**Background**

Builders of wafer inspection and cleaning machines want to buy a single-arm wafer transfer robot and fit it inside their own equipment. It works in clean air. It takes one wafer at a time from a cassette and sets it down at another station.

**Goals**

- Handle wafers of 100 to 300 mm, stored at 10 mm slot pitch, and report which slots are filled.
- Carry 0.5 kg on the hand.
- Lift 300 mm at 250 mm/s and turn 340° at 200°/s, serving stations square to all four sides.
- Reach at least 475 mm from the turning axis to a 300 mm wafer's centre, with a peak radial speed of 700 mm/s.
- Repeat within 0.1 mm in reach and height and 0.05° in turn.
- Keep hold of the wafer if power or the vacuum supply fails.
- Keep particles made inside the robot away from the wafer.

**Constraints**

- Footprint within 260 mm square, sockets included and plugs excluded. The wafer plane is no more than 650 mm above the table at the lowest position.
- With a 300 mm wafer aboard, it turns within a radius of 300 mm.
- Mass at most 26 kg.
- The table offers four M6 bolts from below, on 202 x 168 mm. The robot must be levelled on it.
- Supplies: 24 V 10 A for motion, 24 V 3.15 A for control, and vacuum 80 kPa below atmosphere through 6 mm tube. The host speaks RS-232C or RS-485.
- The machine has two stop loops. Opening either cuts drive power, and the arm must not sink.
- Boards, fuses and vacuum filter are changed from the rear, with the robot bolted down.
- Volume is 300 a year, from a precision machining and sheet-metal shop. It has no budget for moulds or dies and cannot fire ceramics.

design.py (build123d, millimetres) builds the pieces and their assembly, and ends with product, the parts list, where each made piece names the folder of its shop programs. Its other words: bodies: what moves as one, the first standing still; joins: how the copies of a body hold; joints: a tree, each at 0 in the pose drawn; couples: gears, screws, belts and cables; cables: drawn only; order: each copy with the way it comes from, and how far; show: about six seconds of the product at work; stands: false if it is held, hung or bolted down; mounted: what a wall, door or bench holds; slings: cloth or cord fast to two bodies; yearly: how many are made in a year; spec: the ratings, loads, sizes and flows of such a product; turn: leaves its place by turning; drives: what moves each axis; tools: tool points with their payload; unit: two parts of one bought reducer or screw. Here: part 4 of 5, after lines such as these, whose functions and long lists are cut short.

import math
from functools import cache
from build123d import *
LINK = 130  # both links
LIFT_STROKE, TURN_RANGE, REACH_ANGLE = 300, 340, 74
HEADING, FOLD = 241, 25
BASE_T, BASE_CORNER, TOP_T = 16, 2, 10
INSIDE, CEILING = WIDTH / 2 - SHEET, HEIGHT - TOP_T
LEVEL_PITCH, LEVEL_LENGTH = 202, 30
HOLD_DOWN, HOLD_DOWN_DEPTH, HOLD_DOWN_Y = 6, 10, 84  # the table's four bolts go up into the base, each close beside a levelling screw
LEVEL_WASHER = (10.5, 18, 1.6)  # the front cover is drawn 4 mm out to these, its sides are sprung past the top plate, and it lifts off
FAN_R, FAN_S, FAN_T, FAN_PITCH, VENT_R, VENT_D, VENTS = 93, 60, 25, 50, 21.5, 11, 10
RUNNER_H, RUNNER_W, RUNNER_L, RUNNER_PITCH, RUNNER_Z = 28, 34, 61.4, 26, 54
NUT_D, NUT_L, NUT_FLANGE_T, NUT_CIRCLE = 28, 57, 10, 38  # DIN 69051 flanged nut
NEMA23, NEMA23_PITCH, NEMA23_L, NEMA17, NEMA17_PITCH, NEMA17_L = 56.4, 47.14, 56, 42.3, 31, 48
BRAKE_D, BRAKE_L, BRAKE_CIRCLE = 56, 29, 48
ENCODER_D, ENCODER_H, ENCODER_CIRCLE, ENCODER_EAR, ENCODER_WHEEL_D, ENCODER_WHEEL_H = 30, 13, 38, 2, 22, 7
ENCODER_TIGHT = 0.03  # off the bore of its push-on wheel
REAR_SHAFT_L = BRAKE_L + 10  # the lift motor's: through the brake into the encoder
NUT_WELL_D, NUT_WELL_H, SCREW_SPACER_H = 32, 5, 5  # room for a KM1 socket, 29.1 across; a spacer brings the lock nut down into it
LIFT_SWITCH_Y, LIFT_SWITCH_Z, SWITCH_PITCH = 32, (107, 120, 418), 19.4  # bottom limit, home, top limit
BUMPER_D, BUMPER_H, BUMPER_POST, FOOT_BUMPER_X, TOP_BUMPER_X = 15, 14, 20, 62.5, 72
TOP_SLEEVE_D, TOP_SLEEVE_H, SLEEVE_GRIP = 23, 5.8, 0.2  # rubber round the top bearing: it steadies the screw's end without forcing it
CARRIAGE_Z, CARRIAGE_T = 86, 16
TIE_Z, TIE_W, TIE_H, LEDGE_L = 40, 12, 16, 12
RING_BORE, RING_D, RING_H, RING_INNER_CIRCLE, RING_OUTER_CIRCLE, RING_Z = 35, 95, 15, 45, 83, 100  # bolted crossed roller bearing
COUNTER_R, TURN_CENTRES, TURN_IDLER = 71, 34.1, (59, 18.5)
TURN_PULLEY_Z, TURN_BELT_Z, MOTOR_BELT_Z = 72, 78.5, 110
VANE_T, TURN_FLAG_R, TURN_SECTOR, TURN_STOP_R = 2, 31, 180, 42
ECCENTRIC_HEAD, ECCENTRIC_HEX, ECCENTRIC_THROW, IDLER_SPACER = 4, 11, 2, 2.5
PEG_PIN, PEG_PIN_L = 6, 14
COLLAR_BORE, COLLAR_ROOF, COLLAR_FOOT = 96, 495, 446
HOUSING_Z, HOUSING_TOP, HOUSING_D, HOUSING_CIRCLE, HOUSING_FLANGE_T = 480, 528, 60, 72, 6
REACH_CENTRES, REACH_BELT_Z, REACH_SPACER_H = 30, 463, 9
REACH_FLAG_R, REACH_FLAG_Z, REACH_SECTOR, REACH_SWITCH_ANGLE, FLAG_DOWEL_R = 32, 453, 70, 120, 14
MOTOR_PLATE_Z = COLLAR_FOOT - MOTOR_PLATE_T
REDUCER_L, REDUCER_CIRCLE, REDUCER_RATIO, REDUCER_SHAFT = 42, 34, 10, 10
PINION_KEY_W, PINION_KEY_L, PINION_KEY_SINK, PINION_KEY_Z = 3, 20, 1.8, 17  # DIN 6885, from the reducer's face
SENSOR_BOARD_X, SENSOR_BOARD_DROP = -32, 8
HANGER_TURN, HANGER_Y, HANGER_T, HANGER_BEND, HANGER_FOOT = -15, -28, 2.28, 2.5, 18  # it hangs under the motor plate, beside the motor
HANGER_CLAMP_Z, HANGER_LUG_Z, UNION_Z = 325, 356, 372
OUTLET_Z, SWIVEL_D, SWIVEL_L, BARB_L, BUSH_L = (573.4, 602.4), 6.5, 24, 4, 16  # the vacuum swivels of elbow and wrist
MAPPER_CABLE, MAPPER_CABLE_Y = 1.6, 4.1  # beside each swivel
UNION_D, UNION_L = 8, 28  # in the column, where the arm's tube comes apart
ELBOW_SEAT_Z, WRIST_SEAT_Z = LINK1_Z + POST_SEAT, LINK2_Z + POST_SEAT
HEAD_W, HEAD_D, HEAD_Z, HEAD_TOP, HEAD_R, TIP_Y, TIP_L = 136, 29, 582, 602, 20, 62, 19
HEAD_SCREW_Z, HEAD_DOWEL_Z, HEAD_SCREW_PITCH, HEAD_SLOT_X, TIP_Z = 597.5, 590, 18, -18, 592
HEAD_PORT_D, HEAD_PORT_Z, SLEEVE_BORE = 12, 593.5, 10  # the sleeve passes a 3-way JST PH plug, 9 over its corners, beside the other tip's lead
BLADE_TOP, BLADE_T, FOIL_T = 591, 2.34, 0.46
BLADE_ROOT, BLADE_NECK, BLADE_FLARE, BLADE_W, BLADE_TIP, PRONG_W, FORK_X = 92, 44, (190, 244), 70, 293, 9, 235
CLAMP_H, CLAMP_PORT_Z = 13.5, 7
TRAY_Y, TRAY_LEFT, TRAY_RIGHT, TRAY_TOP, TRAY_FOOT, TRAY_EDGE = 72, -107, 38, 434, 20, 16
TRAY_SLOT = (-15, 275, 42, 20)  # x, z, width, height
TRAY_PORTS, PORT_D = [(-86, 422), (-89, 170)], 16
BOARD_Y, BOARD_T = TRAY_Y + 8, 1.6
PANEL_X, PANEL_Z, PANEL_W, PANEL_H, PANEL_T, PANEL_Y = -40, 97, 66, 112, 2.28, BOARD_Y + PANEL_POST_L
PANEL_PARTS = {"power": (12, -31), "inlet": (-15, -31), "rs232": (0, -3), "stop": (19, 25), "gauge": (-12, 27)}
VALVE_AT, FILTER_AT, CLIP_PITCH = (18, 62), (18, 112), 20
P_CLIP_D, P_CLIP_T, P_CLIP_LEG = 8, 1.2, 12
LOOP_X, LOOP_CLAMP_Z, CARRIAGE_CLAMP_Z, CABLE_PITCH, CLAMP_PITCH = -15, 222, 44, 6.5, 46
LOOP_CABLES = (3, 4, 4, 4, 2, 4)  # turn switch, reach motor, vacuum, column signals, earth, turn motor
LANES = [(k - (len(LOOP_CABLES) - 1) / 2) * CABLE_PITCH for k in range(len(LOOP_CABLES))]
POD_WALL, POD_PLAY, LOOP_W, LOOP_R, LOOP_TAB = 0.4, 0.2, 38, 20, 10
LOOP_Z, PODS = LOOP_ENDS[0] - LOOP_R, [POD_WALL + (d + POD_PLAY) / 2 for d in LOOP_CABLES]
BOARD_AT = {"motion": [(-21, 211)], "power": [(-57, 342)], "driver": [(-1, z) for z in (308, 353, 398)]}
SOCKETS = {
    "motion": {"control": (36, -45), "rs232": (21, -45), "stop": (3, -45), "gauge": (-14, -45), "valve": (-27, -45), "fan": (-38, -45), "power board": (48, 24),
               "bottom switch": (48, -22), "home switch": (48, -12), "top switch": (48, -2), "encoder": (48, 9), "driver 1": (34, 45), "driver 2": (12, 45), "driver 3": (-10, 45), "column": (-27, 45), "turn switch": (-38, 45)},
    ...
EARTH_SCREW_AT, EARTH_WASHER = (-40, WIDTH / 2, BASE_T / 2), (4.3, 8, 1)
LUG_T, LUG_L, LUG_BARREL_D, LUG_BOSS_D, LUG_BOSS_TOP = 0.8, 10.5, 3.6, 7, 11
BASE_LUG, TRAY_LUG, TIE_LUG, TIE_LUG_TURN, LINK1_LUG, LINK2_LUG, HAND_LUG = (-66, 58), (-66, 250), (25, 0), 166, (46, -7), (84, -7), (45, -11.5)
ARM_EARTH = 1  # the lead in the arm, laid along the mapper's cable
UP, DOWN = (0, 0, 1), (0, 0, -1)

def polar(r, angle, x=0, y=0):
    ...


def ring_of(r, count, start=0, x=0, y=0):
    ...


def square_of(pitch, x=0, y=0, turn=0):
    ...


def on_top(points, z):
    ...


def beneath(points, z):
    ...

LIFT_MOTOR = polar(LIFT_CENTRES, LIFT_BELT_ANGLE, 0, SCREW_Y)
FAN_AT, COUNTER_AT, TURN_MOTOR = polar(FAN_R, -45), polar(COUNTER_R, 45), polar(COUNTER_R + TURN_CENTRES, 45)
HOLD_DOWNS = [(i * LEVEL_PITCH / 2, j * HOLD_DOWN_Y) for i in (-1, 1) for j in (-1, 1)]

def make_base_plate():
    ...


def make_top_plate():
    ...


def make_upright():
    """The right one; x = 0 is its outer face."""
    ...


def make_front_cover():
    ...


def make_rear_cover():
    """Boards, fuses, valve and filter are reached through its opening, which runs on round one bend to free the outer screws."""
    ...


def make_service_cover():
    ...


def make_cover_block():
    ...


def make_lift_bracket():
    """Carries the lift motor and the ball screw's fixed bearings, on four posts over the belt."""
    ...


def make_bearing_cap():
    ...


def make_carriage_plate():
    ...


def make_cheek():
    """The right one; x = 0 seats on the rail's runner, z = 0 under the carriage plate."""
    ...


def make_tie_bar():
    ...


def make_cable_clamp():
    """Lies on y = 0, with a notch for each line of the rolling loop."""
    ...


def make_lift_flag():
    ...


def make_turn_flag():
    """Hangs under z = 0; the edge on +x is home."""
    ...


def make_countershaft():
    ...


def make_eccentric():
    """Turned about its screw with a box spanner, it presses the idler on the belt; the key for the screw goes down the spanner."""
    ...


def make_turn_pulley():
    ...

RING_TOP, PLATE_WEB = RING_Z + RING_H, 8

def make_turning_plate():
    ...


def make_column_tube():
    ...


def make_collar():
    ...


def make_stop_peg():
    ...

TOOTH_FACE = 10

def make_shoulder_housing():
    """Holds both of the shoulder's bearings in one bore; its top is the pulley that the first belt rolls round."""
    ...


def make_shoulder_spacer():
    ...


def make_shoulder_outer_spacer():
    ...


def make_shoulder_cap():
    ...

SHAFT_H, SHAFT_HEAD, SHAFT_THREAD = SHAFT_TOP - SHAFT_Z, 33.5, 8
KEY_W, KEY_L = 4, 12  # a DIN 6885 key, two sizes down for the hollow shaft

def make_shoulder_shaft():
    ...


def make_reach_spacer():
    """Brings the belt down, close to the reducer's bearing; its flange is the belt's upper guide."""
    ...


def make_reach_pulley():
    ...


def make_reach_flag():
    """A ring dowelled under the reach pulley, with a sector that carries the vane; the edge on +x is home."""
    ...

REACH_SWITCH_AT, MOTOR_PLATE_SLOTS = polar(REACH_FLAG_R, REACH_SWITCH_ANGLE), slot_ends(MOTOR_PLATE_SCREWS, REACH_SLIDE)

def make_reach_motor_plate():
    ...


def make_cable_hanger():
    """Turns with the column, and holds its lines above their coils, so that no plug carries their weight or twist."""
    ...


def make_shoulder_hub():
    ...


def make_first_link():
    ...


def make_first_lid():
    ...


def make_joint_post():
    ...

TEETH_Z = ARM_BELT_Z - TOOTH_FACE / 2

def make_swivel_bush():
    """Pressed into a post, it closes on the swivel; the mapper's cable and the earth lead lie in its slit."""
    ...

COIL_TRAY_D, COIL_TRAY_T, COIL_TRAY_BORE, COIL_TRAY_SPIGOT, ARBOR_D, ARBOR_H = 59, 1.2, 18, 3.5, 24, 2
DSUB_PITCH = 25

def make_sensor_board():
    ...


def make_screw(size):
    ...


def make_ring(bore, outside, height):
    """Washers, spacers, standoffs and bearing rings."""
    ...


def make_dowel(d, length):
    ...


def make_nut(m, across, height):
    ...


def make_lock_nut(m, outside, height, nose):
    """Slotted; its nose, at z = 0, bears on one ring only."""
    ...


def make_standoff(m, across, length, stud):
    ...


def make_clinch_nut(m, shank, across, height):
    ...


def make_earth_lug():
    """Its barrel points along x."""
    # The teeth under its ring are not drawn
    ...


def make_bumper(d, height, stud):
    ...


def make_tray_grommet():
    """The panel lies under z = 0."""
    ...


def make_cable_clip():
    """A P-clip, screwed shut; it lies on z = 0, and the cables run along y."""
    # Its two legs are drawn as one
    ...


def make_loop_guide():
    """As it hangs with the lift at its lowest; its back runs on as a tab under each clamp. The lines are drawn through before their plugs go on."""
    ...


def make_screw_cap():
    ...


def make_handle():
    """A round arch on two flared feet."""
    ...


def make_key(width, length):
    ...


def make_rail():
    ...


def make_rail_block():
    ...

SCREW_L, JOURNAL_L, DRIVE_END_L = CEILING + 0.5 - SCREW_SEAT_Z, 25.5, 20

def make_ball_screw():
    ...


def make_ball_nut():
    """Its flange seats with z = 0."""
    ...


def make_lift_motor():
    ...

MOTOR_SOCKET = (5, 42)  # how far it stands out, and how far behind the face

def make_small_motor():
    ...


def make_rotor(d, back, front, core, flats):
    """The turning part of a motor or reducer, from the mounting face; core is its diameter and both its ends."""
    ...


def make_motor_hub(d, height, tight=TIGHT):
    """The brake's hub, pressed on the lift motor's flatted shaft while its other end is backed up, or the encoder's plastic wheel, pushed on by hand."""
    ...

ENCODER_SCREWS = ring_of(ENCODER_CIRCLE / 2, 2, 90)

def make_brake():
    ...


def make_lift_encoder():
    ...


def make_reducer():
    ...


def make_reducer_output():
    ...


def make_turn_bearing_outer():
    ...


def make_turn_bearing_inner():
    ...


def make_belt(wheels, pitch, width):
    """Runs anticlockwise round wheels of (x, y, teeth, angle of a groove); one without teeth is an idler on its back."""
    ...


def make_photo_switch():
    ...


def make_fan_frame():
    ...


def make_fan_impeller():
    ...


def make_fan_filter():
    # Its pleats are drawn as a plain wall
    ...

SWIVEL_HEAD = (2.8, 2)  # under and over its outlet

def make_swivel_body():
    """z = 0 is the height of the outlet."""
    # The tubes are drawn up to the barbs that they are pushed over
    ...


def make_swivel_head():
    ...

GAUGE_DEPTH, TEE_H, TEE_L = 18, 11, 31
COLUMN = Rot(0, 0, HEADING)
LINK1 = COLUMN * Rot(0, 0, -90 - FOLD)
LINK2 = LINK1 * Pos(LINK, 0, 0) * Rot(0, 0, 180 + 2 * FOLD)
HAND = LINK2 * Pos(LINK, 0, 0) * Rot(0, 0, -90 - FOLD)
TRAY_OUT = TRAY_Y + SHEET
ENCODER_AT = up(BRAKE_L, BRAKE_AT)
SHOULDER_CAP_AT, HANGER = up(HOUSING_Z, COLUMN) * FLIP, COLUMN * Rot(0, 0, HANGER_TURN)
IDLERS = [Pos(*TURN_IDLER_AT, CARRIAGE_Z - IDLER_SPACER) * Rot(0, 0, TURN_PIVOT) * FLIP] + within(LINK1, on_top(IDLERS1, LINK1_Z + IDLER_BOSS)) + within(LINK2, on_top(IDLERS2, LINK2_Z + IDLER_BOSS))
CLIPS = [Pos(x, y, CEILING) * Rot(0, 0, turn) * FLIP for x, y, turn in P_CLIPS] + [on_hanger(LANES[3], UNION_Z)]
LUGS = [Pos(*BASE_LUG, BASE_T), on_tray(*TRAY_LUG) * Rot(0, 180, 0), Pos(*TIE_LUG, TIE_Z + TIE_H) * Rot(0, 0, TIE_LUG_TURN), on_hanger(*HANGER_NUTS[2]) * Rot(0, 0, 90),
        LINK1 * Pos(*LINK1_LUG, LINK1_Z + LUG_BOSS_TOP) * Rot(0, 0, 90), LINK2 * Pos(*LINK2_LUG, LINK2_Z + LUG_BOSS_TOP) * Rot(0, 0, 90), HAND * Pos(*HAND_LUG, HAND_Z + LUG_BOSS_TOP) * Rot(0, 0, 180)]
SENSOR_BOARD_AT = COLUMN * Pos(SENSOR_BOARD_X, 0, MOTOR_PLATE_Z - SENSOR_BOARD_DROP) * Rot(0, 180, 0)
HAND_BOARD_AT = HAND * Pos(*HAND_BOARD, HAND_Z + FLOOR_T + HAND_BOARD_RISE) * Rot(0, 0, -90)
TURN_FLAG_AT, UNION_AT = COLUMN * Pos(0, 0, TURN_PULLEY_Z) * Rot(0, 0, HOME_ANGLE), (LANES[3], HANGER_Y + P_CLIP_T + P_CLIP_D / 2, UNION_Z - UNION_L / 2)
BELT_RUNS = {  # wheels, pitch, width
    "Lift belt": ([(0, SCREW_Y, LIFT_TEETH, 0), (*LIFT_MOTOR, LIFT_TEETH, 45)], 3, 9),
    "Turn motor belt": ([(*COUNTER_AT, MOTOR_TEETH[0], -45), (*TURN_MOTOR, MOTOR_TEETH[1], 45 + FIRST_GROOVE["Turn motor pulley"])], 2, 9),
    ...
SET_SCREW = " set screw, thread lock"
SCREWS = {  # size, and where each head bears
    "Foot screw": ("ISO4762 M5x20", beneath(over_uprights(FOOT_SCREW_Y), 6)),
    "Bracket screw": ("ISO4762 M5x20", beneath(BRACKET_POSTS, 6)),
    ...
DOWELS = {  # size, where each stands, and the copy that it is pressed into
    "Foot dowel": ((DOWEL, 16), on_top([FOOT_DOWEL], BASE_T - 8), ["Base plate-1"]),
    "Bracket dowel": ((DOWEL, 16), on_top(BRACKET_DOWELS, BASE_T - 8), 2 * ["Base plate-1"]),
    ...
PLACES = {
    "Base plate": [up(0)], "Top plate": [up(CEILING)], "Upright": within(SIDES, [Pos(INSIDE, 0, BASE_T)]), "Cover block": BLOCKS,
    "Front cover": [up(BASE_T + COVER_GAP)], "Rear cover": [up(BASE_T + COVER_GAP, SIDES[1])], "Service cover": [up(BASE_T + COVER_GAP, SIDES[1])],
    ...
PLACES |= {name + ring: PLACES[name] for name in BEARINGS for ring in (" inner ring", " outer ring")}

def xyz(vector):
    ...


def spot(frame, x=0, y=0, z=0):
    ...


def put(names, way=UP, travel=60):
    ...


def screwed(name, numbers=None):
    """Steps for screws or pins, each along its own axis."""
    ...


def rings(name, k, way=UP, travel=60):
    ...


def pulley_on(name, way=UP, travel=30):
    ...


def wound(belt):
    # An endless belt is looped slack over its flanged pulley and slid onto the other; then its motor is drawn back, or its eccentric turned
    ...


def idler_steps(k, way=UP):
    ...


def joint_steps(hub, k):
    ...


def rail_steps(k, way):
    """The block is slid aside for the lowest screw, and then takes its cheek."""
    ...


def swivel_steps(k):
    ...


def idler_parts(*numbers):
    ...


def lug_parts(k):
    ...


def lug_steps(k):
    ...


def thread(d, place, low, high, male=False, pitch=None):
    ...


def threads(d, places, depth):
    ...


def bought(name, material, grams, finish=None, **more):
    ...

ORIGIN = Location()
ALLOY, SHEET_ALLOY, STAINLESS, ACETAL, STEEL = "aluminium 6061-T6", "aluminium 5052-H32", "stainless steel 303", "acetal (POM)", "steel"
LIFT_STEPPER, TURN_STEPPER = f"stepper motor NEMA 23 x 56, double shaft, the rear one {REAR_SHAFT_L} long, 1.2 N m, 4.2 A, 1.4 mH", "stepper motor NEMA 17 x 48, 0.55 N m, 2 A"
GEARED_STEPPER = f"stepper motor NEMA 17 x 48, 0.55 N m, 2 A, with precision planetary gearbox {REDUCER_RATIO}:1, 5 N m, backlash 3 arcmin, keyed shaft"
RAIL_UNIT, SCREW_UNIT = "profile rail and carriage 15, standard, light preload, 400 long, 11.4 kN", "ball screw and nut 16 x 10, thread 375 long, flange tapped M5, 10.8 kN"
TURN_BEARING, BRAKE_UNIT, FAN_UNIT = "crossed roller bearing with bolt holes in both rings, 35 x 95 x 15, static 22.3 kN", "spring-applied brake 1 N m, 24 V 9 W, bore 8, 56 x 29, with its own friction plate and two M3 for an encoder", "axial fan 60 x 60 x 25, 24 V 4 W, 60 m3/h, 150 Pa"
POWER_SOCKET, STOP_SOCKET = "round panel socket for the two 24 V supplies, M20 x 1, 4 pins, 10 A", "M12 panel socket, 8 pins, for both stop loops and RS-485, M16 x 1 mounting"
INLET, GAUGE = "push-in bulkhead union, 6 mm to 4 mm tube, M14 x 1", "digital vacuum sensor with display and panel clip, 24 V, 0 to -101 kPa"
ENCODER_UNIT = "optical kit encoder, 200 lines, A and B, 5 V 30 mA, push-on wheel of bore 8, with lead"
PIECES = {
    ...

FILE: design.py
    "Fan filter": bought("pleated air filter cartridge 52 x 160, class E10, with a flange for a 60 mm fan", "felt", 45, "white plastic"),
    "Rail": bought(RAIL_UNIT, STEEL, 580), "Rail block": bought(RAIL_UNIT, STEEL, 180, threads=threads(4, on_top(square_of(RUNNER_PITCH), RUNNER_H), 5)),
    "Photo switch": bought("slot photo switch for home and limit, 24 V 15 mA, NPN, with lead", "PBT", 4, "black plastic"),
    "Ball screw": bought(SCREW_UNIT, STEEL, 600, threads=[thread(12, ORIGIN, -JOURNAL_L, -19, True, 1)]), "Ball nut": bought(SCREW_UNIT, STEEL, 241, threads=threads(5, on_top(ring_of(NUT_CIRCLE / 2, 4, 45), 0), NUT_FLANGE_T)),
    "Screw lock nut": bought("bearing lock nut KM1, M12 x 1, with thread lock", STEEL, 7, threads=[thread(12, ORIGIN, -4, 0, pitch=1)]),
    "Shoulder lock nut": bought("bearing lock nut KM4, M20 x 1, with thread lock", STEEL, 19, threads=[thread(20, ORIGIN, -6, 0, pitch=1)]),
    "Lift motor": bought(LIFT_STEPPER, STEEL, 520, "black paint", threads=threads(3, beneath(ring_of(BRAKE_CIRCLE / 2, 3), -NEMA23_L), 6)), "Lift rotor": bought(LIFT_STEPPER, STEEL, 210),
    "Brake": bought(BRAKE_UNIT, STEEL, 370, threads=threads(3, on_top(ENCODER_SCREWS, BRAKE_L), 6)), "Brake hub": bought(BRAKE_UNIT, STEEL, 30),
    "Lift encoder": bought(ENCODER_UNIT, "PBT", 9, "black plastic"), "Encoder wheel": bought(ENCODER_UNIT, "PC", 3, "black plastic"),
    "Turn motor": bought(TURN_STEPPER, STEEL, 300, "black paint", threads=threads(3, on_top(square_of(NEMA17_PITCH), 0), 4.5)), "Turn rotor": bought(TURN_STEPPER, STEEL, 70),
    "Reach motor": bought(GEARED_STEPPER, STEEL, 300, "black paint"), "Reach rotor": bought(GEARED_STEPPER, STEEL, 70),
    "Reach reducer": bought(GEARED_STEPPER, STEEL, 230, threads=threads(3, on_top(ring_of(REDUCER_CIRCLE / 2, 4, 45), 0), 6)), "Reach reducer output": bought(GEARED_STEPPER, STEEL, 70),
    "Turn bearing outer ring": bought(TURN_BEARING, STEEL, 371), "Turn bearing inner ring": bought(TURN_BEARING, STEEL, 249, threads=threads(4, on_top(ring_of(RING_INNER_CIRCLE / 2, 8), RING_H), RING_H)),
    "Mapping emitter": bought("through-beam sensor emitter, side view, M4, 24 V 10 mA, with plug", "stainless steel", 3, threads=[thread(4, ORIGIN, -6, 0, True)]),
    "Mapping receiver": bought("through-beam sensor receiver, side view, M4, 24 V 10 mA, with plug", "stainless steel", 3, threads=[thread(4, ORIGIN, -6, 0, True)]),
    "Vacuum fitting": bought("push-in pneumatic fitting M5, 4 mm tube, straight, 10 bar", "brass", 5, "nickel", threads=[thread(5, ORIGIN, -4, 0, True)]),
    "Vacuum valve": bought("3/2 solenoid valve for vacuum, normally open, with check valve, 24 V 1 W, 4 mm push-in ports", "PBT", 45, "grey plastic"), "Vacuum filter": bought("in-line vacuum filter 30 micron, 4 mm push-in ports", "PC", 14, "grey plastic"),
    "Power socket": bought(POWER_SOCKET, "zinc", 18, "nickel", threads=[thread(20, ORIGIN, 0, 13, True, 1)]), "Power socket nut": bought(POWER_SOCKET, "zinc", 2, "nickel", threads=[thread(20, ORIGIN, 0, 2, pitch=1)]),
    "Stop socket": bought(STOP_SOCKET, "brass", 14, "nickel", threads=[thread(16, ORIGIN, 0, 10, True, 1)]), "Stop socket nut": bought(STOP_SOCKET, "brass", 2, "nickel", threads=[thread(16, ORIGIN, 0, 2.5, pitch=1)]),
    "Vacuum inlet": bought(INLET, "brass", 16, "nickel", threads=[thread(14, ORIGIN, 0, 12, True, 1)]), "Vacuum inlet nut": bought(INLET, "brass", 3, "nickel", threads=[thread(14, ORIGIN, 0, 3, pitch=1)]),
    "Vacuum sensor": bought(GAUGE, "PBT", 40, "grey plastic", threads=threads(5, beneath([(0, 0)], -GAUGE_DEPTH), 5)),
    "Vacuum tee": bought("push-in branch tee M5, swivelling, 4 mm tube", "PBT", 4, "grey plastic", threads=[thread(5, ORIGIN, -4, 0, True)]), "Vacuum sensor clip": bought(GAUGE, "PBT", 3, "grey plastic"),
    "Serial socket": bought("D-sub DE-9 panel socket for RS-232C", STEEL, 9, "nickel", threads=threads(3, on_top(ring_of(DSUB_PITCH / 2, 2), 0), 4)),
}
PIECES["Base plate"]["threads"] = threads(10, on_top(square_of(LEVEL_PITCH), BASE_T), BASE_T) + threads(HOLD_DOWN, beneath(HOLD_DOWNS, 0), HOLD_DOWN_DEPTH)
PIECES["Shoulder shaft"]["threads"] = [thread(20, ORIGIN, 0, SHAFT_THREAD, True, 1)]

BODIES = {
    "frame": [],
    "fan": ["Fan impeller"],
    "lift rotor": ["Lift rotor", "Brake hub", "Encoder wheel", "Lift motor pulley", "Lift motor pulley" + SET_SCREW],
    "ball screw": ["Ball screw", "Thrust bearing inner ring", "Top bearing inner ring", "Screw spacer", "Screw lock nut", "Lift screw pulley", "Lift screw pulley" + SET_SCREW],
    "carriage": ["Carriage plate", "Cheek", "Cheek dowel", "Cheek screw", "Tie bar", "Tie bar screw", "Rail block", "Rail block screw", "Ball nut", "Ball nut screw", ("Cable clamp", [1]), "Carriage clamp screw",
                 "Lift flag", "Lift flag screw", "Turn bumper", ("Photo switch", [4]), ("Switch screw", [7, 8]), "Turn motor", "Turn motor screw", "Turn motor washer", "Counter bearing outer ring", "Counter bearing spacer", "Keeper washer", "Keeper screw",
                 "Turn motor belt", "Turn belt", "Turn bearing outer ring", "Turn bearing screw", "Idler spacer", *idler_parts(1), "Bumper post", ("Lift bumper", [3, 4]), *lug_parts(3)],
    "turn rotor": ["Turn rotor", "Turn motor pulley", "Turn motor pulley" + SET_SCREW],
    "countershaft": ["Countershaft", "Counter bearing inner ring", "Counter spacer", "Counter pulley", "Counter pulley" + SET_SCREW, "Turn pinion", "Turn pinion" + SET_SCREW],
    "column": ["Turn bearing inner ring", "Turn pulley", "Turn pulley screw", "Turn flag", "Turn flag screw", "Turn stop pin", "Turning plate", "Turning plate screw", "Column tube", "Lower tube screw, thread lock",
               "Upper tube screw, thread lock", "Collar", "Stop peg", "Peg pin", "Shoulder housing", "Housing screw", "Shoulder bearing outer ring", "Reach motor plate", "Motor plate screw", "Reach reducer", "Reach motor",
               "Reducer screw", "Reach belt", ("Photo switch", [5]), ("Switch screw", [9, 10]), ("Sensor board", [1]), "Sensor board post", ("Sensor board screw", [1, 2]), "Housing dowel", "Vacuum union",
               "Shoulder outer spacer", "Shoulder cap", "Shoulder cap screw", "Cable hanger", "Hanger screw", "Hanger nut", "Clip nut", ("Cable clamp", [3]), "Hanger clamp screw",
               ("Cable clip", [4]), ("Clip washer", [4]), ("Clip screw", [4]), *lug_parts(4)],
    "reach rotor": ["Reach rotor"],
    "reach pinion": ["Reach reducer output", "Pinion key", "Reach pinion", "Reach pinion" + SET_SCREW],
    "first link": ["Shoulder shaft", "Shoulder spacer", "Shoulder bearing inner ring", "Key", "Reach spacer", "Reach pulley", "Reach flag", "Shoulder lock nut", "Shoulder hub", "Shaft screw", "Hub screw", "First link", "First lid", "First lid screw",
                   "Elbow belt", ("Joint post", [1]), ("Post screw", [1, 2, 3, 4]), ("Arm bearing inner ring", [1, 2]), ("Inner spacer", [1]), "Post pulley", "Post pulley screw", *idler_parts(2, 3),
                   "Flag dowel", "Shaft dowel", "Hub dowel", ("Post dowel", [1]), "Pulley dowel", ("Swivel bush", [1]), ("Swivel body", [1]), "Coil tray", *lug_parts(5)],
    "second link": ["Elbow sleeve", ("Arm bearing outer ring", [1, 2]), ("Outer spacer", [1]), "Second link", "Elbow screw", "Second lid", "Second lid screw", "Wrist belt", ("Joint post", [2]),
                    ("Post screw", [5, 6, 7, 8]), ("Arm bearing inner ring", [3, 4]), ("Inner spacer", [2]), "Post cap", "Post cap screw", *idler_parts(4, 5), ("Neck dowel", [1]), ("Post dowel", [2]), ("Swivel bush", [2]), ("Swivel body", [2]),
                    *lug_parts(6)],
    "hand": ["Wrist pulley", ("Arm bearing outer ring", [3, 4]), ("Outer spacer", [2]), "Wrist block", "Wrist screw", "Wrist lid", "Wrist lid screw", "Mapping head", "Head screw", "Head lid", "Head lid screw",
             "Cable sleeve", "Mapping emitter", "Mapping receiver", "Blade foil", "Blade", "Blade clamp", "Blade screw", "O-ring", "Vacuum fitting",
             ("Neck dowel", [2]), "Head dowel", "Blade dowel", ("Sensor board", [2]), ("Sensor board screw", [3, 4]), *lug_parts(7)],
    **{f"swivel {k}": [("Swivel head", [k])] for k in (1, 2)},
    **{f"idler {k}": [("Idler bearing outer ring", [k])] for k in range(1, len(IDLERS) + 1)},
}
PRESSED = [("Screw cap", "Top plate-1"), ("Top bearing sleeve", "Top plate-1"), ("Top bearing inner ring", "Ball screw-1"), ("Brake hub", "Lift rotor-1"), ("Turn stop pin", "Turn pulley-1"), ("Peg pin", "Collar-1"),
           ("Clinch standoff", "Tray-1"), ("Clinch nut", "Tray-1"), ("Shoulder bearing outer ring", "Shoulder housing-1"), (("Arm bearing outer ring", [1, 2]), "Elbow sleeve-1"),
           (("Arm bearing outer ring", [3, 4]), "Wrist pulley-1"), ("Coil tray", "Post pulley-1"), ("Cable sleeve", "Mapping head-1"),
           ("Encoder wheel", "Lift rotor-1"), ("Hanger nut", "Cable hanger-1"), ("Clip nut", "Cable hanger-1")]
PRESSED += [((name, [k]), other) for name, (_, _, others) in DOWELS.items() for k, other in enumerate(others, 1)]
PRESSED += [((name, [k]), f"{other}-{k}") for name, other in (("Stop peg", "Peg pin"), ("Swivel bush", "Joint post"), ("Swivel body", "Swivel bush")) for k in (1, 2)]
SHOULDER_RANGE = [FOLD - REACH_ANGLE, FOLD + REACH_ANGLE]
REAR, FRONT, RIGHT, LEFT = (0, 1, 0), (0, -1, 0), (1, 0, 0), (-1, 0, 0)
FORWARD, OFF_HANGER = xyz(COLUMN.x_axis.direction), xyz(HANGER.y_axis.direction)

# Cables and tubes are threaded as each part goes on, and their clamps, clips and the head's lid are closed over them; they have no steps
ORDER = [
    {"group": "lift drive", "steps": [
        put("Lift bracket"), rings("Thrust bearing", 1), rings("Thrust bearing", 2), put("Bearing cap"), *screwed("Bearing cap screw"),
        put(["Lift motor", "Lift rotor"]), *screwed("Lift motor screw"), *screwed("Lift motor nut"), put(["Brake", "Brake hub"]), *screwed("Brake screw"),
        put(["Lift encoder", "Encoder wheel"]), *screwed("Encoder screw"), *pulley_on("Lift motor pulley", DOWN),
        put(["Ball screw", "Ball nut"]), put("Screw spacer", DOWN), put("Screw lock nut", DOWN), *pulley_on("Lift screw pulley", DOWN), wound("Lift belt"), rings("Top bearing", 1)]},
    {"group": "turn motor", "steps": [put(["Turn motor", "Turn rotor"]), *pulley_on("Turn motor pulley")]},
    {"group": "tie bar", "steps": [
        put("Tie bar"), put("Turn bumper"), put(("Photo switch", [4])), *screwed("Switch screw", [7, 8]), put("Loop guide", REAR), put(("Cable clamp", [1]), REAR, 20), *screwed("Carriage clamp screw"), *lug_steps(3)]},
    {"group": "carriage", "steps": [
        put("Carriage plate"), put("Cheek dowel"), put(["Turn bearing outer ring", "Turn bearing inner ring"]), *screwed("Turn bearing screw"),
        rings("Counter bearing", 1), put(("Counter spacer", [1])), put("Counter bearing spacer"), rings("Counter bearing", 2), put("Keeper washer"), *screwed("Keeper screw"), put("Countershaft", DOWN), put(("Counter spacer", [2])),
        *pulley_on("Turn pinion", DOWN), put("@turn motor", DOWN), put("Turn motor washer"), *screwed("Turn motor screw"), *pulley_on("Counter pulley"), wound("Turn motor belt"),
        put("Turning plate"), *screwed("Turning plate screw"), wound("Turn belt"), put("Turn pulley", DOWN), *screwed("Turn pulley screw"), put("Turn stop pin", DOWN), put("Turn flag", DOWN), *screwed("Turn flag screw"),
        put("Idler spacer", DOWN), *idler_steps(1, DOWN), put("Lift flag"), *screwed("Lift flag screw"), put("Column tube"), *screwed("Lower tube screw, thread lock")]},
    {"group": "right upright", "steps": [put(("Upright", [1])), *rail_steps(1, LEFT), put("Top dowel")]},
    {"group": "left upright", "steps": [put(("Upright", [2])), *rail_steps(2, RIGHT), put(("Photo switch", [1, 2, 3]), RIGHT), *screwed("Switch screw", range(1, 7)), *screwed("Tray stay")]},
    {"group": "tray", "steps": [
        put("Tray"), put("Tray grommet", REAR), put("Clinch standoff", FRONT), *screwed("Panel post"), *screwed("Clinch nut"), put(("Cable clamp", [2]), FRONT), *screwed("Tray clamp screw"), *lug_steps(2)]},
    {"group": "panel", "steps": [
        put("Connector panel"), put(["Power socket", "Stop socket", "Vacuum inlet", "Serial socket"], FRONT), put(["Power socket nut", "Stop socket nut", "Vacuum inlet nut"], REAR), *screwed("Jack screw"),
        put("Vacuum sensor", REAR), put("Vacuum sensor clip", FRONT), *screwed("Vacuum tee")]},
    {"group": "top", "steps": [
        put("Top plate"), put("Top bearing sleeve", DOWN), put("Handle"), *screwed("Handle screw"), put(("Cover block", [3, 4]), DOWN), *screwed("Block screw", range(5, 9))]},
    {"group": "shoulder", "steps": [
        put("Shoulder housing"), put("Housing dowel"), rings("Shoulder bearing", 2, DOWN), put("Shoulder outer spacer", DOWN), put("Shoulder spacer", DOWN), rings("Shoulder bearing", 1, DOWN),
        put("Shoulder cap", DOWN), *screwed("Shoulder cap screw"), put("Shoulder shaft", UP, 90), put("Shaft dowel"), put("Reach spacer", DOWN),
        put("Key", xyz(LINK1.x_axis.direction), 20), put("Reach pulley", DOWN), put("Flag dowel", DOWN), put("Reach belt", DOWN), put("Reach flag", DOWN), put("Shoulder lock nut", DOWN)]},
    {"group": "reach motor", "steps": [
        put("Reach motor plate"), put(["Reach reducer", "Reach reducer output", "Reach motor", "Reach rotor"], DOWN), *screwed("Reducer screw"), put("Pinion key", FORWARD, 30), *pulley_on("Reach pinion"),
        put(("Photo switch", [5]), DOWN), *screwed("Switch screw", [9, 10]), *screwed("Sensor board post")]},
    {"group": "hanger", "steps": [
        put("Cable hanger"), *screwed("Hanger nut"), *screwed("Clip nut"), put(("Cable clamp", [3]), OFF_HANGER), *screwed("Hanger clamp screw"), *lug_steps(4),
        put(("Cable clip", [4]), OFF_HANGER), put("Vacuum union"), put(("Clip washer", [4]), OFF_HANGER), *screwed("Clip screw", [4])]},
    {"group": "collar", "steps": [  # the pinion rises into the belt that hangs on the reach pulley
        put("Collar"), put("Peg pin"), put("Stop peg"), put("@shoulder", DOWN, 90), *screwed("Housing screw"), put("@reach motor", DOWN), *screwed("Motor plate screw"),
        put(("Sensor board", [1]), DOWN), *screwed("Sensor board screw", [1, 2]), put("@hanger", DOWN, 110), *screwed("Hanger screw")]},
    {"group": "elbow", "steps": joint_steps("Elbow sleeve", 1)},
    {"group": "wrist", "steps": joint_steps("Wrist pulley", 2)},
    {"group": "first link", "steps": [put("First link"), put("Hub dowel"), put(("Post dowel", [1])), put(("Joint post", [1])), *screwed("Post screw", range(1, 5)), put("Pulley dowel"), *lug_steps(5)]},
    {"group": "second link", "steps": [put("Second link"), put(("Post dowel", [2])), put(("Joint post", [2])), *screwed("Post screw", range(5, 9)), *lug_steps(6)]},
    {"group": "hand", "steps": [
        put("Mapping head"), *screwed("Mapping emitter"), *screwed("Mapping receiver"), put("Head lid", DOWN), *screwed("Head lid screw"), put("Cable sleeve", FORWARD), *screwed("Head dowel"), put("Wrist block", FORWARD),
        *screwed("Head screw"), put("Blade dowel"), put(("Sensor board", [2])), *screwed("Sensor board screw", [3, 4]), *lug_steps(7)]},
    {"group": "blade", "steps": [put("Blade"), put("Blade foil", DOWN)]},
    {"group": "blade clamp", "steps": [put("Blade clamp"), *screwed("Vacuum fitting"), put("O-ring", DOWN)]},
    put("Base plate"), put("Bracket dowel"), *screwed("Lift bumper", [1, 2]), put(("Cover block", [1, 2])), *screwed("Block screw", range(1, 5)), *lug_steps(1), put("Earth washer", REAR), *screwed("Earth screw"),
    put(["Fan frame", "Fan impeller"]), put("Fan filter"), *screwed("Fan screw"), put("@lift drive"), *screwed("Bracket screw"),
    put("@right upright", RIGHT, 80), put("@left upright", LEFT, 80), put("Foot dowel", DOWN, 30), *screwed("Foot screw"), put("@tie bar"), *screwed("Tie bar screw"),
    put("@carriage", UP, 420), *screwed("Cheek screw"), *screwed("Ball nut screw"), *screwed("Bumper post"), *screwed("Lift bumper", [3, 4]),
    put("@tray", UP, 430), *screwed("Tray foot screw"), *screwed("Tray stay screw"),
    put(["Motion board", "Power board", "Driver board"], REAR), *screwed("Board screw"),
    put(["Vacuum valve", "Vacuum filter"], REAR), *screwed("Valve screw"), put("@panel", REAR), *screwed("Panel screw"), put("@top", UP, 80), *screwed("Top screw"), put("Screw cap"),
    put(("Cable clip", [3]), FRONT, 150), put(("Cable clip", [1, 2]), DOWN, 12), put(("Clip washer", [1, 2, 3]), DOWN, 12), *screwed("Clip screw", [1, 2, 3]),
    put("@collar", UP, 150), *screwed("Upper tube screw, thread lock"),
    # Each arm belt is laid into its link first, with the arm folded; the joint's hub is lowered into it, and the eccentrics then tighten it
    put("@first link"), put("Elbow belt"), put("Shoulder hub"), *screwed("Shaft screw"), *screwed("Hub screw"), put("@elbow"), *idler_steps(2), *idler_steps(3), put("First lid"), *screwed("First lid screw"),
    put("@second link"), *screwed("Elbow screw"), put("Post pulley"), *screwed("Post pulley screw"), put("Wrist belt"), put("@wrist"), *idler_steps(4), *idler_steps(5),
    put("Coil tray"), *swivel_steps(1), put("Second lid"), *screwed("Second lid screw"),
    put("@hand"), *screwed("Wrist screw"), put("Post cap"), *screwed("Post cap screw"), *swivel_steps(2), put("@blade"), put("@blade clamp"), *screwed("Blade screw"), put("Wrist lid"), *screwed("Wrist lid screw"),
    put("Front cover", FRONT, 130), put("Rear cover", REAR, 130), *screwed("Cover screw"),
    *[{"put": [f"Levelling {part}-{k}"], "path": [[0, 0, 35], [x / 2, y / 2, 0]]} for k, (x, y) in enumerate(square_of(LEVEL_PITCH), 1) for part in ("washer", "nut", "screw")],
    put("Service cover", REAR), *screwed("Service cover screw"),
]


def cable(d, *legs, finish="black rubber"):
    """Legs are (body, frame, corners); a corner is rounded to three diameters and a little, unless its fourth number gives the radius."""
    marks = [(body, (frame * Pos(*corner[:3])).position) for body, frame, points in legs for corner in points]
    radii = [corner[3] if len(corner) > 3 else 3.05 * d for _, _, points in legs for corner in points]
    ways = [(b - a).normalized() for (_, a), (_, b) in zip(marks, marks[1:])]
    through = [(*marks[0], ways[0])]
    for (body, at), radius, before, after in zip(marks[1:], radii[1:], ways, ways[1:]):
        reach = radius * math.tan(math.radians(before.get_angle(after) / 2))
        through += [(body, at - before * reach, before), (body, at + after * reach, after)] if reach > 1 else [(body, at, (before + after).normalized())]
    return {"d": d, "finish": finish, "through": [[body, xyz(at), xyz(way)] for body, at, way in through + [(*marks[-1], ways[-1])]]}


def fixed(*points):
    return "frame", ORIGIN, points


def plug(board, socket, y=100, k=0):
    """From behind the boards into a socket."""
    (x, z), (u, v) = BOARD_AT[board][k], SOCKETS[board][socket]
    return [(x - u, y, z + v), (x - u, BOARD_Y + 5, z + v)]


def from_panel(part, back, socket):
    x, z = PANEL_X - PANEL_PARTS[part][0], PANEL_Z + PANEL_PARTS[part][1]
    (end, y, top), inside = plug("motion", socket, 97)
    return fixed((x, PANEL_Y - back, z), (x, 86.5, z), (end, 86.5, top - 31), (end, y, top - 15), (end, y, top), inside)


def down_the_tray(k):
    """Through the tray's clamp, down its pod of the guide and up to the carriage."""
    x, pod = LOOP_X + LANES[k], PODS[k]
    return [fixed((x, TRAY_Y - pod, LOOP_CLAMP_Z + 8), (x, TRAY_Y - pod, LOOP_CLAMP_Z + 4), (x, TRAY_Y - pod, LOOP_Z + pod, LOOP_R - pod)),
            ("carriage", ORIGIN, [(x, TIE_W / 2 + pod, LOOP_Z + pod, LOOP_R - pod), (x, TIE_W / 2 + pod, CARRIAGE_CLAMP_Z), (x, TIE_W / 2 + pod, CARRIAGE_CLAMP_Z + 3)])]


def rolling_loop(k, *start):
    """From the boards through the tray's slot."""
    x, z = LOOP_X + LANES[k], TRAY_SLOT[1] + 4
    return [fixed(*start, (x, 100, z), (x, TRAY_Y - PODS[k], z)), *down_the_tray(k)]


def over_clamp(k, *onward, z=TIE_Z + TIE_H):
    return "carriage", ORIGIN, [(LOOP_X + LANES[k], TIE_W / 2 + PODS[k], z), *onward]


def to_the_bore(k, bore_x):
    """The lines slant side by side, at 40 degrees, to the turn pulley's bore."""
    return over_clamp(k, (bore_x, 2, TIE_Z + TIE_H + (bore_x - LOOP_X - LANES[k]) * math.tan(math.radians(40))))


def into_lug(k, body, straight=6.5):
    return body, LUGS[k - 1], [(LUG_L + way, 0, LUG_BARREL_D / 2) for way in (straight, 0)]


def from_lug(k, body, straight=6.5):
    return body, LUGS[k - 1], into_lug(k, body, straight)[2][::-1]


def coil(radii, heights, start, sweep, step):
    """Corners of a spiral or a helix about z."""
    count = round(abs(sweep) / step)
    return [(*polar(radii[0] + (radii[1] - radii[0]) * k / count, start + sweep * k / count), heights[0] + (heights[1] - heights[0]) * k / count) for k in range(count + 1)]


def service_coil(bore_x, k, *end):
    """Up through the turn bearing, one and a half turns in the column, and into notch k of the hanger's clamp: the turns take the twist, and let the collar be lifted out with its lines plugged in."""
    x, y, drop = LANES[k], HANGER_Y + LOOP_CABLES[k] / 2, 5 * k
    return [("carriage", ORIGIN, [(bore_x, 2, TURN_PULLEY_Z + 6), (bore_x, 2, RING_TOP + 15)]), ("column", ORIGIN, [(bore_x, 2, 210 - drop)]),
            ("column", HANGER, [*coil((35, 35), (240 - drop, 300 - drop), 0, 540, 45), (x, y, 312 - drop), (x, y, HANGER_CLAMP_Z + 4), (x, y, HANGER_CLAMP_Z + 9), *end])]


def up_to_elbow(x, y):
    """Up the shoulder shaft, over the hub, and between the ribs down to the post's foot."""
    return [(x, y, HOUSING_Z), (x, y, 538.2), (48, y, 538.2), (85, y, ELBOW_SEAT_Z + 3.2)]


def into_swivel(k):
    return [(LINK, 0, (ELBOW_SEAT_Z, WRIST_SEAT_Z)[k] + 3.2), (LINK, 0, OUTLET_Z[k] - SWIVEL_HEAD[0] - 0.2 - SWIVEL_L - BARB_L)]


def beside_swivel(seat_z, top, aside=-0.3, high=3.2):
    return [(LINK + aside, 2.9, seat_z + high), (LINK + aside, MAPPER_CABLE_Y, seat_z + 19), (LINK + aside, MAPPER_CABLE_Y, top)]


def earth_up_post(x, seat_z, top):
    """From x along the floor, under the mapper's cable, and up beside it."""
    return [(x, 2.9, seat_z + 3), (x + 6, 2.9, seat_z + 1.8), (x + 10, 2.9, seat_z + 1.8), *beside_swivel(seat_z, top, 1, 1.8)]


def sensor_socket(name):
    x, y, z = spot(COLUMN.inverse() * SENSOR_BOARD_AT, *SOCKETS["sensor"][name], 5)
    return [(x, y, z - 16), (x, y, z)]


def hand_socket(name):
    x, y, z = spot(HAND.inverse() * HAND_BOARD_AT, *SOCKETS["sensor"][name], 5)
    return [(x, y, z + 8), (x, y, z)]


def over_the_top(x, y, z, aside, lower=0):
    """From the lift motor's corner up, through the clips under the top plate, and through the tray."""
    high, lane, level = P_CLIP_T + P_CLIP_D / 2 + lower, TRAY_PORTS[0][0] + aside, TRAY_PORTS[0][1] + 1 - lower
    clipped = [spot(at, aside, s * 12, high) for at in CLIPS[:3] for s in (1, -1)]
    return [(x, y, z), (x, y, CEILING - high), *clipped, (lane, 64, level), (lane, 90, level), (lane + 26, 100, level)]


TUBE, EARTH = "#dfe6ea plastic", "green rubber"
TEE_X, TEE_Y, TEE_Z = spot(PLACES["Vacuum tee"][0], z=TEE_H)
COIL_Z, HAND_COIL_Z, BARB_X = WRIST_SEAT_Z + TEETH_Z + TOOTH_FACE + COIL_TRAY_T + MAPPER_CABLE / 2 + 0.1, (601, 596), SWIVEL_D / 2 + BARB_L
REACH_PLUG = (REACH_CENTRES - NEMA17 / 2 - MOTOR_SOCKET[0], MOTOR_PLATE_Z - REDUCER_L - MOTOR_SOCKET[1])
ELBOW_COIL = coil((18, 27), (COIL_Z, COIL_Z), -90 - 2 * FOLD, -890, 20)  # in the second link's frame
ELBOW_EARTH = [(x, y, z + 1.5) for x, y, z in ELBOW_COIL]
HAND_COIL = coil((16, 24), HAND_COIL_Z, 180 + FOLD, -495, 20)
ENCODER_Z = ENCODER_AT.position.Z + ENCODER_H / 2
# Drive rail: 24 V 10 A from the power socket, through the power board's 8 A fuse, two force-guided relays in series and a precharge, to a 4 A fuse for each driver.
# Brake rail: from the 8 A fuse through a 1 A fuse and the other pole of both relays, so that it shares nothing with the drivers, which a sinking lift can feed.
# Control rail: 24 V 3.15 A from the same socket to the motion board, which makes 5 V for its logic and the encoder.
# The controller makes the ramps, with a timer for each axis's step line; over SPI it sets each driver's current, and reads back its microstep count and a stall.
# Lift: 4 microsteps, 0.0125 mm each, 20 kHz at full speed. Turn: 8, 0.014 degrees, 14 kHz. Reach: 8, 0.05 mm at most, 16 kHz. The drivers smooth these to 256.
# Turn motor, run at 1.4 A: driver 1, loop line 6. Reach motor, run at 1 A: driver 2, loop line 2. These currents give the peak torques and no more, which spares the belts in a crash.
# Lift motor, run at 3.2 A of its 4.2: driver 3; brake 0.4 A: power board; encoder: motion board; all three under the top plate. The motor gives 0.9 N m at rest and 0.42 at full speed, where the lift asks 0.26.
# The controller counts the lift's encoder, 80 edges a mm, against the steps it has sent, and drops the brake and the relays when they differ by 0.2 mm, four full steps.
# Motion board inputs: three lift switches, lift encoder, turn switch (loop line 1), reach switch and mapper (sensor boards, loop line 4), vacuum sensor, both stop loops, the relays' monitor. Outputs: valve, fan, brake, relays, step and direction, SPI.
# The machine's two stop loops enter at the stop socket, and each feeds one relay's coil: either cuts drivers and brake. The controller arms them again only when both relays have dropped.
# Turn and reach have no encoder. Reach homes first, then turn and lift; past each switch's edge an axis runs on to the next zero of its driver's microstep table, which is the datum.
# Earth: the machine's lead goes under the earth screw; from lug to lug it runs base, tray, loop line 5, tie bar, cable hanger, first link, second link, wrist block, and by the blade's screws and plated clamp to the blade.
# Each board on the tray ties its ground to it through 1 megohm and 4.7 nF, at one plated mounting hole.
# Vacuum: inlet, valve, filter, tee at the sensor, loop line 3, union, two swivels, blade clamp, channel, three pads. The valve vents the blade only while it is powered; its check valve holds the wafer if the supply fails.
CABLES = [
    cable(5, fixed((-52, PANEL_Y - 11, 66), (-52, 78, 66), (-81, 78, 90), (-81, 78, 205), (-78, 93, 238), (-62, 93, 253), (-57, 87, 270))),
    cable(3, from_panel("power", 11, "control")), cable(3, from_panel("rs232", 10, "rs232")), cable(3, from_panel("stop", 11, "stop")),
    cable(2.5, fixed((-20, 95, 137.5), (-20, 95, 146), *plug("motion", "gauge", 97))),
    cable(2.5, fixed((VALVE_AT[0], TRAY_OUT + 22, VALVE_AT[1]), (VALVE_AT[0], 104, VALVE_AT[1]), *plug("motion", "valve", 104))),

    cable(2.5, fixed((*polar(FAN_S / 2, 135, *FAN_AT), 19), (38, -38, 19), (46, 97, 19), (46, 97, 130), *plug("motion", "fan", 97))),
    *[cable(2.5, fixed((-91, 44.7, z), (-91, 60, z), (-89, 60, TRAY_PORTS[1][1]), (-89, 88, TRAY_PORTS[1][1]), *plug("motion", name + " switch", 96)))
      for name, z in zip(("bottom", "home", "top"), LIFT_SWITCH_Z)],
    cable(3, fixed(*plug("motion", "power board")[::-1], *plug("power", "motion board"))),
    *[cable(3.5, fixed(*plug("motion", f"driver {k + 1}", 104)[::-1], *plug("driver", "signals", 104, k))) for k in range(3)],
    *[cable(3, fixed(*plug("power", f"driver {k + 1}")[::-1], *plug("driver", "supply", k=k))) for k in range(3)],
    cable(4.5, fixed((*polar(NEMA23 / 2, -45, *LIFT_MOTOR), 92), *over_the_top(*polar(NEMA23 / 2 + 15, -45, *LIFT_MOTOR), 92, 1.7), *plug("driver", "motor", k=2))),
    cable(3, fixed((*polar(BRAKE_D / 2, -60, *LIFT_MOTOR), 120), *over_the_top(*polar(BRAKE_D / 2 + 11, -60, *LIFT_MOTOR), 120, -1.85, -1.55), *plug("power", "brake"))),
    cable(3, fixed((*polar(ENCODER_D / 2, -75, *LIFT_MOTOR), ENCODER_Z), *over_the_top(*polar(BRAKE_D / 2 + 8, -75, *LIFT_MOTOR), ENCODER_Z, -1.85, 1.55)[:-1], (-88, 90, 232), *plug("motion", "encoder", 102))),
    cable(LOOP_CABLES[0], *rolling_loop(0, *plug("motion", "turn switch")[::-1]), over_clamp(0, (-TURN_FLAG_R, 4.4, 60))),
    cable(LOOP_CABLES[5], *rolling_loop(5, *plug("driver", "motor")[::-1]), over_clamp(5, (38, 30, 57), (*polar(COUNTER_R + TURN_CENTRES - NEMA17 / 2 - MOTOR_SOCKET[0], 45), CARRIAGE_Z - MOTOR_SOCKET[1]), z=62)),
    cable(LOOP_CABLES[1], *rolling_loop(1, *plug("driver", "motor", k=1)[::-1]), to_the_bore(1, -6.3),
          *service_coil(-6.3, 2, (LANES[2], HANGER_Y + 2, REACH_PLUG[1])), ("column", COLUMN, [(-12, 4, REACH_PLUG[1]), (REACH_PLUG[0], 4, REACH_PLUG[1])])),
    cable(LOOP_CABLES[3], *rolling_loop(3, *plug("motion", "column")[::-1]), to_the_bore(3, 2.1), *service_coil(2.1, 1), ("column", COLUMN, sensor_socket("column"))),
    cable(2, ("column", COLUMN, [(*polar(3, REACH_SWITCH_ANGLE - 90, *REACH_SWITCH_AT), 439.6), (-5, 34, 438), (-5, 34, 412), *sensor_socket("switch")])),
    cable(MAPPER_CABLE, ("column", COLUMN, [*sensor_socket("mapper")[::-1], (-25, 10, 385), (-3, 4, 385), (-1, 3, 440)]),
          ("first link", LINK1, [*up_to_elbow(-2.8, 2.9), *beside_swivel(ELBOW_SEAT_Z, COIL_Z)]), ("first link", LINK2, ELBOW_COIL[:22]),
          ("second link", LINK2, [*ELBOW_COIL[22:], (38, 2.9, COIL_Z), (75, 2.9, WRIST_SEAT_Z + 3.2), *beside_swivel(WRIST_SEAT_Z, HAND_COIL_Z[0])]),
          ("hand", HAND, [*HAND_COIL, (28, 12, 603.5), *hand_socket("column")])),
    *[cable(MAPPER_CABLE, ("hand", HAND, [(-63, s * TIP_Y, TIP_Z), (-57, s * TIP_Y, TIP_Z), (-58, s, HEAD_PORT_Z), (-30, s, HEAD_PORT_Z), (-22, 12 + s, 603.5), (20, 17 + s, 603.5), *hand_socket(socket)]))
      for s, socket in ((-1, "switch"), (1, "mapper"))],
    cable(4, fixed((-25, PANEL_Y - 14, 66), (-25, 78, 66), (-20, 78, 27), (VALVE_AT[0], TRAY_OUT + 10, 27), (VALVE_AT[0], TRAY_OUT + 10, VALVE_AT[1] - 21)), finish=TUBE),
    cable(4, fixed((VALVE_AT[0], TRAY_OUT + 10, VALVE_AT[1] + 21), (FILTER_AT[0], TRAY_OUT + 10, FILTER_AT[1] - 19)), finish=TUBE),
    cable(4, fixed((FILTER_AT[0], TRAY_OUT + 10, FILTER_AT[1] + 19), (FILTER_AT[0], TRAY_OUT + 10, 153), (TEE_X, TEE_Y, 153), (TEE_X, TEE_Y, TEE_Z + TEE_L / 2 - 1)), finish=TUBE),
    cable(LOOP_CABLES[2], *rolling_loop(2, (TEE_X, TEE_Y, TEE_Z - TEE_L / 2 + 1), (TEE_X, TEE_Y, 95), (-2, 90, 95), (-2, 90, 135), (-2, 104, 158), (LOOP_X + LANES[2], 104, 250)), to_the_bore(2, -2.1),
          *service_coil(-2.1, 3, (*UNION_AT[:2], UNION_AT[2] - 8), (*UNION_AT[:2], UNION_AT[2] + 1)), finish=TUBE),
    cable(4, ("column", HANGER, [(*UNION_AT[:2], UNION_AT[2] + UNION_L - 1), (*UNION_AT[:2], 397)]), ("column", COLUMN, [(0, -1, 436)]), ("first link", LINK1, [*up_to_elbow(-2.6, -1), *into_swivel(0)]), finish=TUBE),
    cable(4, ("second link", LINK2, [(BARB_X, 0, OUTLET_Z[0]), (36, 0, OUTLET_Z[0]), (78, 0, WRIST_SEAT_Z + 3.2), *into_swivel(1)]), finish=TUBE),
    cable(4, ("hand", HAND, [(BARB_X, 0, OUTLET_Z[1]), (30, 0, OUTLET_Z[1]), (55, 0, BLADE_TOP + CLAMP_PORT_Z), (BLADE_ROOT - 15, 0, BLADE_TOP + CLAMP_PORT_Z)]), finish=TUBE),
    cable(LOOP_CABLES[4], from_lug(1, "frame", 9.5), fixed(*[(BASE_LUG[0] + LUG_L + 9.5, TRAY_Y - LUG_BARREL_D / 2, z) for z in (60, 70)]), into_lug(2, "frame", 9.5), finish=EARTH),
    cable(LOOP_CABLES[4], from_lug(2, "frame"), fixed((-36, TRAY_Y - 6, TRAY_LUG[1]), (LOOP_X + LANES[4], TRAY_Y - 6, TRAY_LUG[1])), *down_the_tray(4), into_lug(3, "carriage", 20.7), finish=EARTH),
    cable(LOOP_CABLES[4], from_lug(3, "carriage", 8), *service_coil(6, 4), into_lug(4, "column", 5), finish=EARTH),
    cable(ARM_EARTH, from_lug(4, "column"), ("column", COLUMN, [(-4, -10, 339), (-5, -4, 400), (-4, 2, 440)]),
          ("first link", LINK1, [(-4.3, 2.3, HOUSING_Z), (-4.3, 2.3, COLLAR_ROOF), (-4.3, 2.3, 539.6), (30, 2.9, 539.6), (42, 6, 539.6)]), into_lug(5, "first link"), finish=EARTH),
    cable(ARM_EARTH, from_lug(5, "first link"), ("first link", LINK1, earth_up_post(56, ELBOW_SEAT_Z, ELBOW_EARTH[0][2])), ("first link", LINK2, ELBOW_EARTH[:22]),
          ("second link", LINK2, [*ELBOW_EARTH[22:], (38, 2.9, ELBOW_EARTH[0][2]), (73, 2.9, 559)]), into_lug(6, "second link"), finish=EARTH),
    cable(ARM_EARTH, from_lug(6, "second link"), ("second link", LINK2, earth_up_post(96, WRIST_SEAT_Z, HAND_COIL_Z[0] - 1.5)),
          ("hand", HAND, [*[(x, y, z - 1.5) for x, y, z in HAND_COIL], (24, 8, 595)]), into_lug(7, "hand", 8.5), finish=EARTH),
]

if __name__ == "__main__":
    assembly = Compound(children=[
        *[at * make_base_plate() for at in PLACES["Base plate"]],  # Base plate
        *[at * make_top_plate() for at in PLACES["Top plate"]],  # Top plate
        *[at * make_upright() for at in PLACES["Upright"]],  # Upright
        *[at * make_cover_block() for at in PLACES["Cover block"]],  # Cover block
        *[at * make_front_cover() for at in PLACES["Front cover"]],  # Front cover
        *[at * make_rear_cover() for at in PLACES["Rear cover"]],  # Rear cover
        *[at * make_service_cover() for at in PLACES["Service cover"]],  # Service cover
        *[at * make_ring(*EARTH_WASHER) for at in PLACES["Earth washer"]],  # Earth washer
        *[at * make_earth_lug() for at in PLACES["Earth lug"]],  # Earth lug
        *[at * make_cable_clip() for at in PLACES["Cable clip"]],  # Cable clip
        *[at * make_ring(4.3, 9, 0.8) for at in PLACES["Clip washer"]],  # Clip washer
        *[at * make_handle() for at in PLACES["Handle"]],  # Handle
        *[at * make_screw_cap() for at in PLACES["Screw cap"]],  # Screw cap
        *[at * make_screw(SCREWS["Levelling screw"][0]) for at in PLACES["Levelling screw"]],  # Levelling screw
        *[at * make_ring(*LEVEL_WASHER) for at in PLACES["Levelling washer"]],  # Levelling washer
        *[at * make_nut(10, 16, 8.4) for at in PLACES["Levelling nut"]],  # Levelling nut
        *[at * make_bumper(BUMPER_D, BUMPER_H, 7) for at in PLACES["Lift bumper"]],  # Lift bumper
        *[at * make_standoff(4, 7, BUMPER_POST, 8) for at in PLACES["Bumper post"]],  # Bumper post
        *[at * make_fan_frame() for at in PLACES["Fan frame"]],  # Fan frame
        *[at * make_fan_impeller() for at in PLACES["Fan impeller"]],  # Fan impeller
        *[at * make_fan_filter() for at in PLACES["Fan filter"]],  # Fan filter
        *[at * make_rail() for at in PLACES["Rail"]],  # Rail
        *[at * make_rail_block() for at in PLACES["Rail block"]],  # Rail block
        *[at * make_photo_switch() for at in PLACES["Photo switch"]],  # Photo switch
        *[at * make_lift_bracket() for at in PLACES["Lift bracket"]],  # Lift bracket
        *[at * make_bearing_cap() for at in PLACES["Bearing cap"]],  # Bearing cap
        *[at * make_ball_screw() for at in PLACES["Ball screw"]],  # Ball screw
        *[at * make_ball_nut() for at in PLACES["Ball nut"]],  # Ball nut
        *[at * make_ring(12.1, 17, SCREW_SPACER_H) for at in PLACES["Screw spacer"]],  # Screw spacer
        *[at * make_lock_nut(12, 22, 4, 17) for at in PLACES["Screw lock nut"]],  # Screw lock nut
        *[at * make_ring(19 - SLEEVE_GRIP, TOP_SLEEVE_D + SLEEVE_GRIP, TOP_SLEEVE_H) for at in PLACES["Top bearing sleeve"]],  # Top bearing sleeve
        *[at * make_lift_motor() for at in PLACES["Lift motor"]],  # Lift motor
        *[at * make_nut(4, 7, 3.2) for at in PLACES["Lift motor nut"]],  # Lift motor nut
        *[at * make_rotor(8, NEMA23_L + REAR_SHAFT_L, 21, (34, 13.2 - NEMA23_L, -13.2), [(6, 21), (-NEMA23_L - REAR_SHAFT_L, -NEMA23_L - 1)]) for at in PLACES["Lift rotor"]],  # Lift rotor
        *[at * make_brake() for at in PLACES["Brake"]],  # Brake
        *[at * make_motor_hub(20, 11) for at in PLACES["Brake hub"]],  # Brake hub
        *[at * make_lift_encoder() for at in PLACES["Lift encoder"]],  # Lift encoder
        *[at * make_motor_hub(ENCODER_WHEEL_D, ENCODER_WHEEL_H, ENCODER_TIGHT) for at in PLACES["Encoder wheel"]],  # Encoder wheel
        *[at * make_belt(*BELT_RUNS["Lift belt"]) for at in PLACES["Lift belt"]],  # Lift belt
        *[at * make_carriage_plate() for at in PLACES["Carriage plate"]],  # Carriage plate
        *[at * make_cheek() for at in PLACES["Cheek"]],  # Cheek
        *[at * make_tie_bar() for at in PLACES["Tie bar"]],  # Tie bar
        *[at * make_cable_clamp() for at in PLACES["Cable clamp"]],  # Cable clamp
        *[at * make_loop_guide() for at in PLACES["Loop guide"]],  # Loop guide
        *[at * make_lift_flag() for at in PLACES["Lift flag"]],  # Lift flag
        *[at * make_bumper(8, 11, 6) for at in PLACES["Turn bumper"]],  # Turn bumper
        *[at * make_small_motor() for at in PLACES["Turn motor"]],  # Turn motor
        *[at * make_rotor(5, NEMA17_L - 4, 24, (22, 10.2 - NEMA17_L, -10.2), [(9, 24)]) for at in PLACES["Turn rotor"]],  # Turn rotor
        *[at * make_countershaft() for at in PLACES["Countershaft"]],  # Countershaft
        *[at * make_ring(8.1, 11, 3) for at in PLACES["Counter spacer"]],  # Counter spacer
        *[at * make_ring(16, 18.9, 3) for at in PLACES["Counter bearing spacer"]],  # Counter bearing spacer
        *[at * make_ring(3.2, 9, 0.8) for at in PLACES["Keeper washer"]],  # Keeper washer
        *[at * make_ring(3.2, 9, 0.8) for at in PLACES["Turn motor washer"]],  # Turn motor washer
        *[at * make_belt(*BELT_RUNS["Turn motor belt"]) for at in PLACES["Turn motor belt"]],  # Turn motor belt
        *[at * make_belt(*BELT_RUNS["Turn belt"]) for at in PLACES["Turn belt"]],  # Turn belt
        *[at * make_eccentric() for at in PLACES["Eccentric"]],  # Eccentric
        *[at * make_ring(3.2, 9, IDLER_SPACER) for at in PLACES["Idler spacer"]],  # Idler spacer
        *[at * make_turn_bearing_outer() for at in PLACES["Turn bearing outer ring"]],  # Turn bearing outer ring
        *[at * make_turn_bearing_inner() for at in PLACES["Turn bearing inner ring"]],  # Turn bearing inner ring
        *[at * make_turn_pulley() for at in PLACES["Turn pulley"]],  # Turn pulley
        *[at * make_turn_flag() for at in PLACES["Turn flag"]],  # Turn flag
        *[at * make_dowel(5, 20) for at in PLACES["Turn stop pin"]],  # Turn stop pin
        *[at * make_turning_plate() for at in PLACES["Turning plate"]],  # Turning plate
        *[at * make_column_tube() for at in PLACES["Column tube"]],  # Column tube
        *[at * make_collar() for at in PLACES["Collar"]],  # Collar
        *[at * make_stop_peg() for at in PLACES["Stop peg"]],  # Stop peg
        *[at * make_dowel(PEG_PIN, PEG_PIN_L) for at in PLACES["Peg pin"]],  # Peg pin
        *[at * make_shoulder_housing() for at in PLACES["Shoulder housing"]],  # Shoulder housing
        *[at * make_shoulder_shaft() for at in PLACES["Shoulder shaft"]],  # Shoulder shaft
        *[at * make_shoulder_spacer() for at in PLACES["Shoulder spacer"]],  # Shoulder spacer
        *[at * make_shoulder_outer_spacer() for at in PLACES["Shoulder outer spacer"]],  # Shoulder outer spacer
        *[at * make_shoulder_cap() for at in PLACES["Shoulder cap"]],  # Shoulder cap
        *[at * make_reach_spacer() for at in PLACES["Reach spacer"]],  # Reach spacer
        *[at * make_tray_grommet() for at in PLACES["Tray grommet"]],  # Tray grommet
        *[at * make_key(KEY_W, KEY_L) for at in PLACES["Key"]],  # Key
        *[at * make_key(PINION_KEY_W, PINION_KEY_L) for at in PLACES["Pinion key"]],  # Pinion key
        *[at * make_reach_pulley() for at in PLACES["Reach pulley"]],  # Reach pulley
        *[at * make_reach_flag() for at in PLACES["Reach flag"]],  # Reach flag
        *[at * make_lock_nut(20, 32, 6, 26) for at in PLACES["Shoulder lock nut"]],  # Shoulder lock nut
        *[at * make_reach_motor_plate() for at in PLACES["Reach motor plate"]],  # Reach motor plate
        *[at * make_reducer() for at in PLACES["Reach reducer"]],  # Reach reducer
        *[at * make_reducer_output() for at in PLACES["Reach reducer output"]],  # Reach reducer output
        *[at * make_small_motor() for at in PLACES["Reach motor"]],  # Reach motor
        *[at * make_rotor(5, NEMA17_L - 4, 12, (22, 10.2 - NEMA17_L, -10.2), []) for at in PLACES["Reach rotor"]],  # Reach rotor
        *[at * make_belt(*BELT_RUNS["Reach belt"]) for at in PLACES["Reach belt"]],  # Reach belt
        *[at * make_sensor_board() for at in PLACES["Sensor board"]],  # Sensor board
        *[at * make_standoff(3, 5.5, SENSOR_BOARD_DROP, 6) for at in PLACES["Sensor board post"]],  # Sensor board post
        *[at * make_ring(4, UNION_D, UNION_L) for at in PLACES["Vacuum union"]],  # Vacuum union
        *[at * make_cable_hanger() for at in PLACES["Cable hanger"]],  # Cable hanger
        *[at * make_clinch_nut(3, 4.2, 6.3, 1.5) for at in PLACES["Hanger nut"]],  # Hanger nut
        *[at * make_clinch_nut(4, 5.4, 7.9, 2) for at in PLACES["Clip nut"]],  # Clip nut
        *[at * make_shoulder_hub() for at in PLACES["Shoulder hub"]],  # Shoulder hub
        *[at * make_first_link() for at in PLACES["First link"]],  # First link
        *[at * make_first_lid() for at in PLACES["First lid"]],  # First lid
        *[at * make_belt(*BELT_RUNS["Elbow belt"]) for at in PLACES["Elbow belt"]],  # Elbow belt
        *[at * make_joint_post() for at in PLACES["Joint post"]],  # Joint post
        *[at * make_swivel_bush() for at in PLACES["Swivel bush"]],  # Swivel bush
        *[at * make_swivel_body() for at in PLACES["Swivel body"]],  # Swivel body
        *[at * make_swivel_head() for at in PLACES["Swivel head"]],  # Swivel head
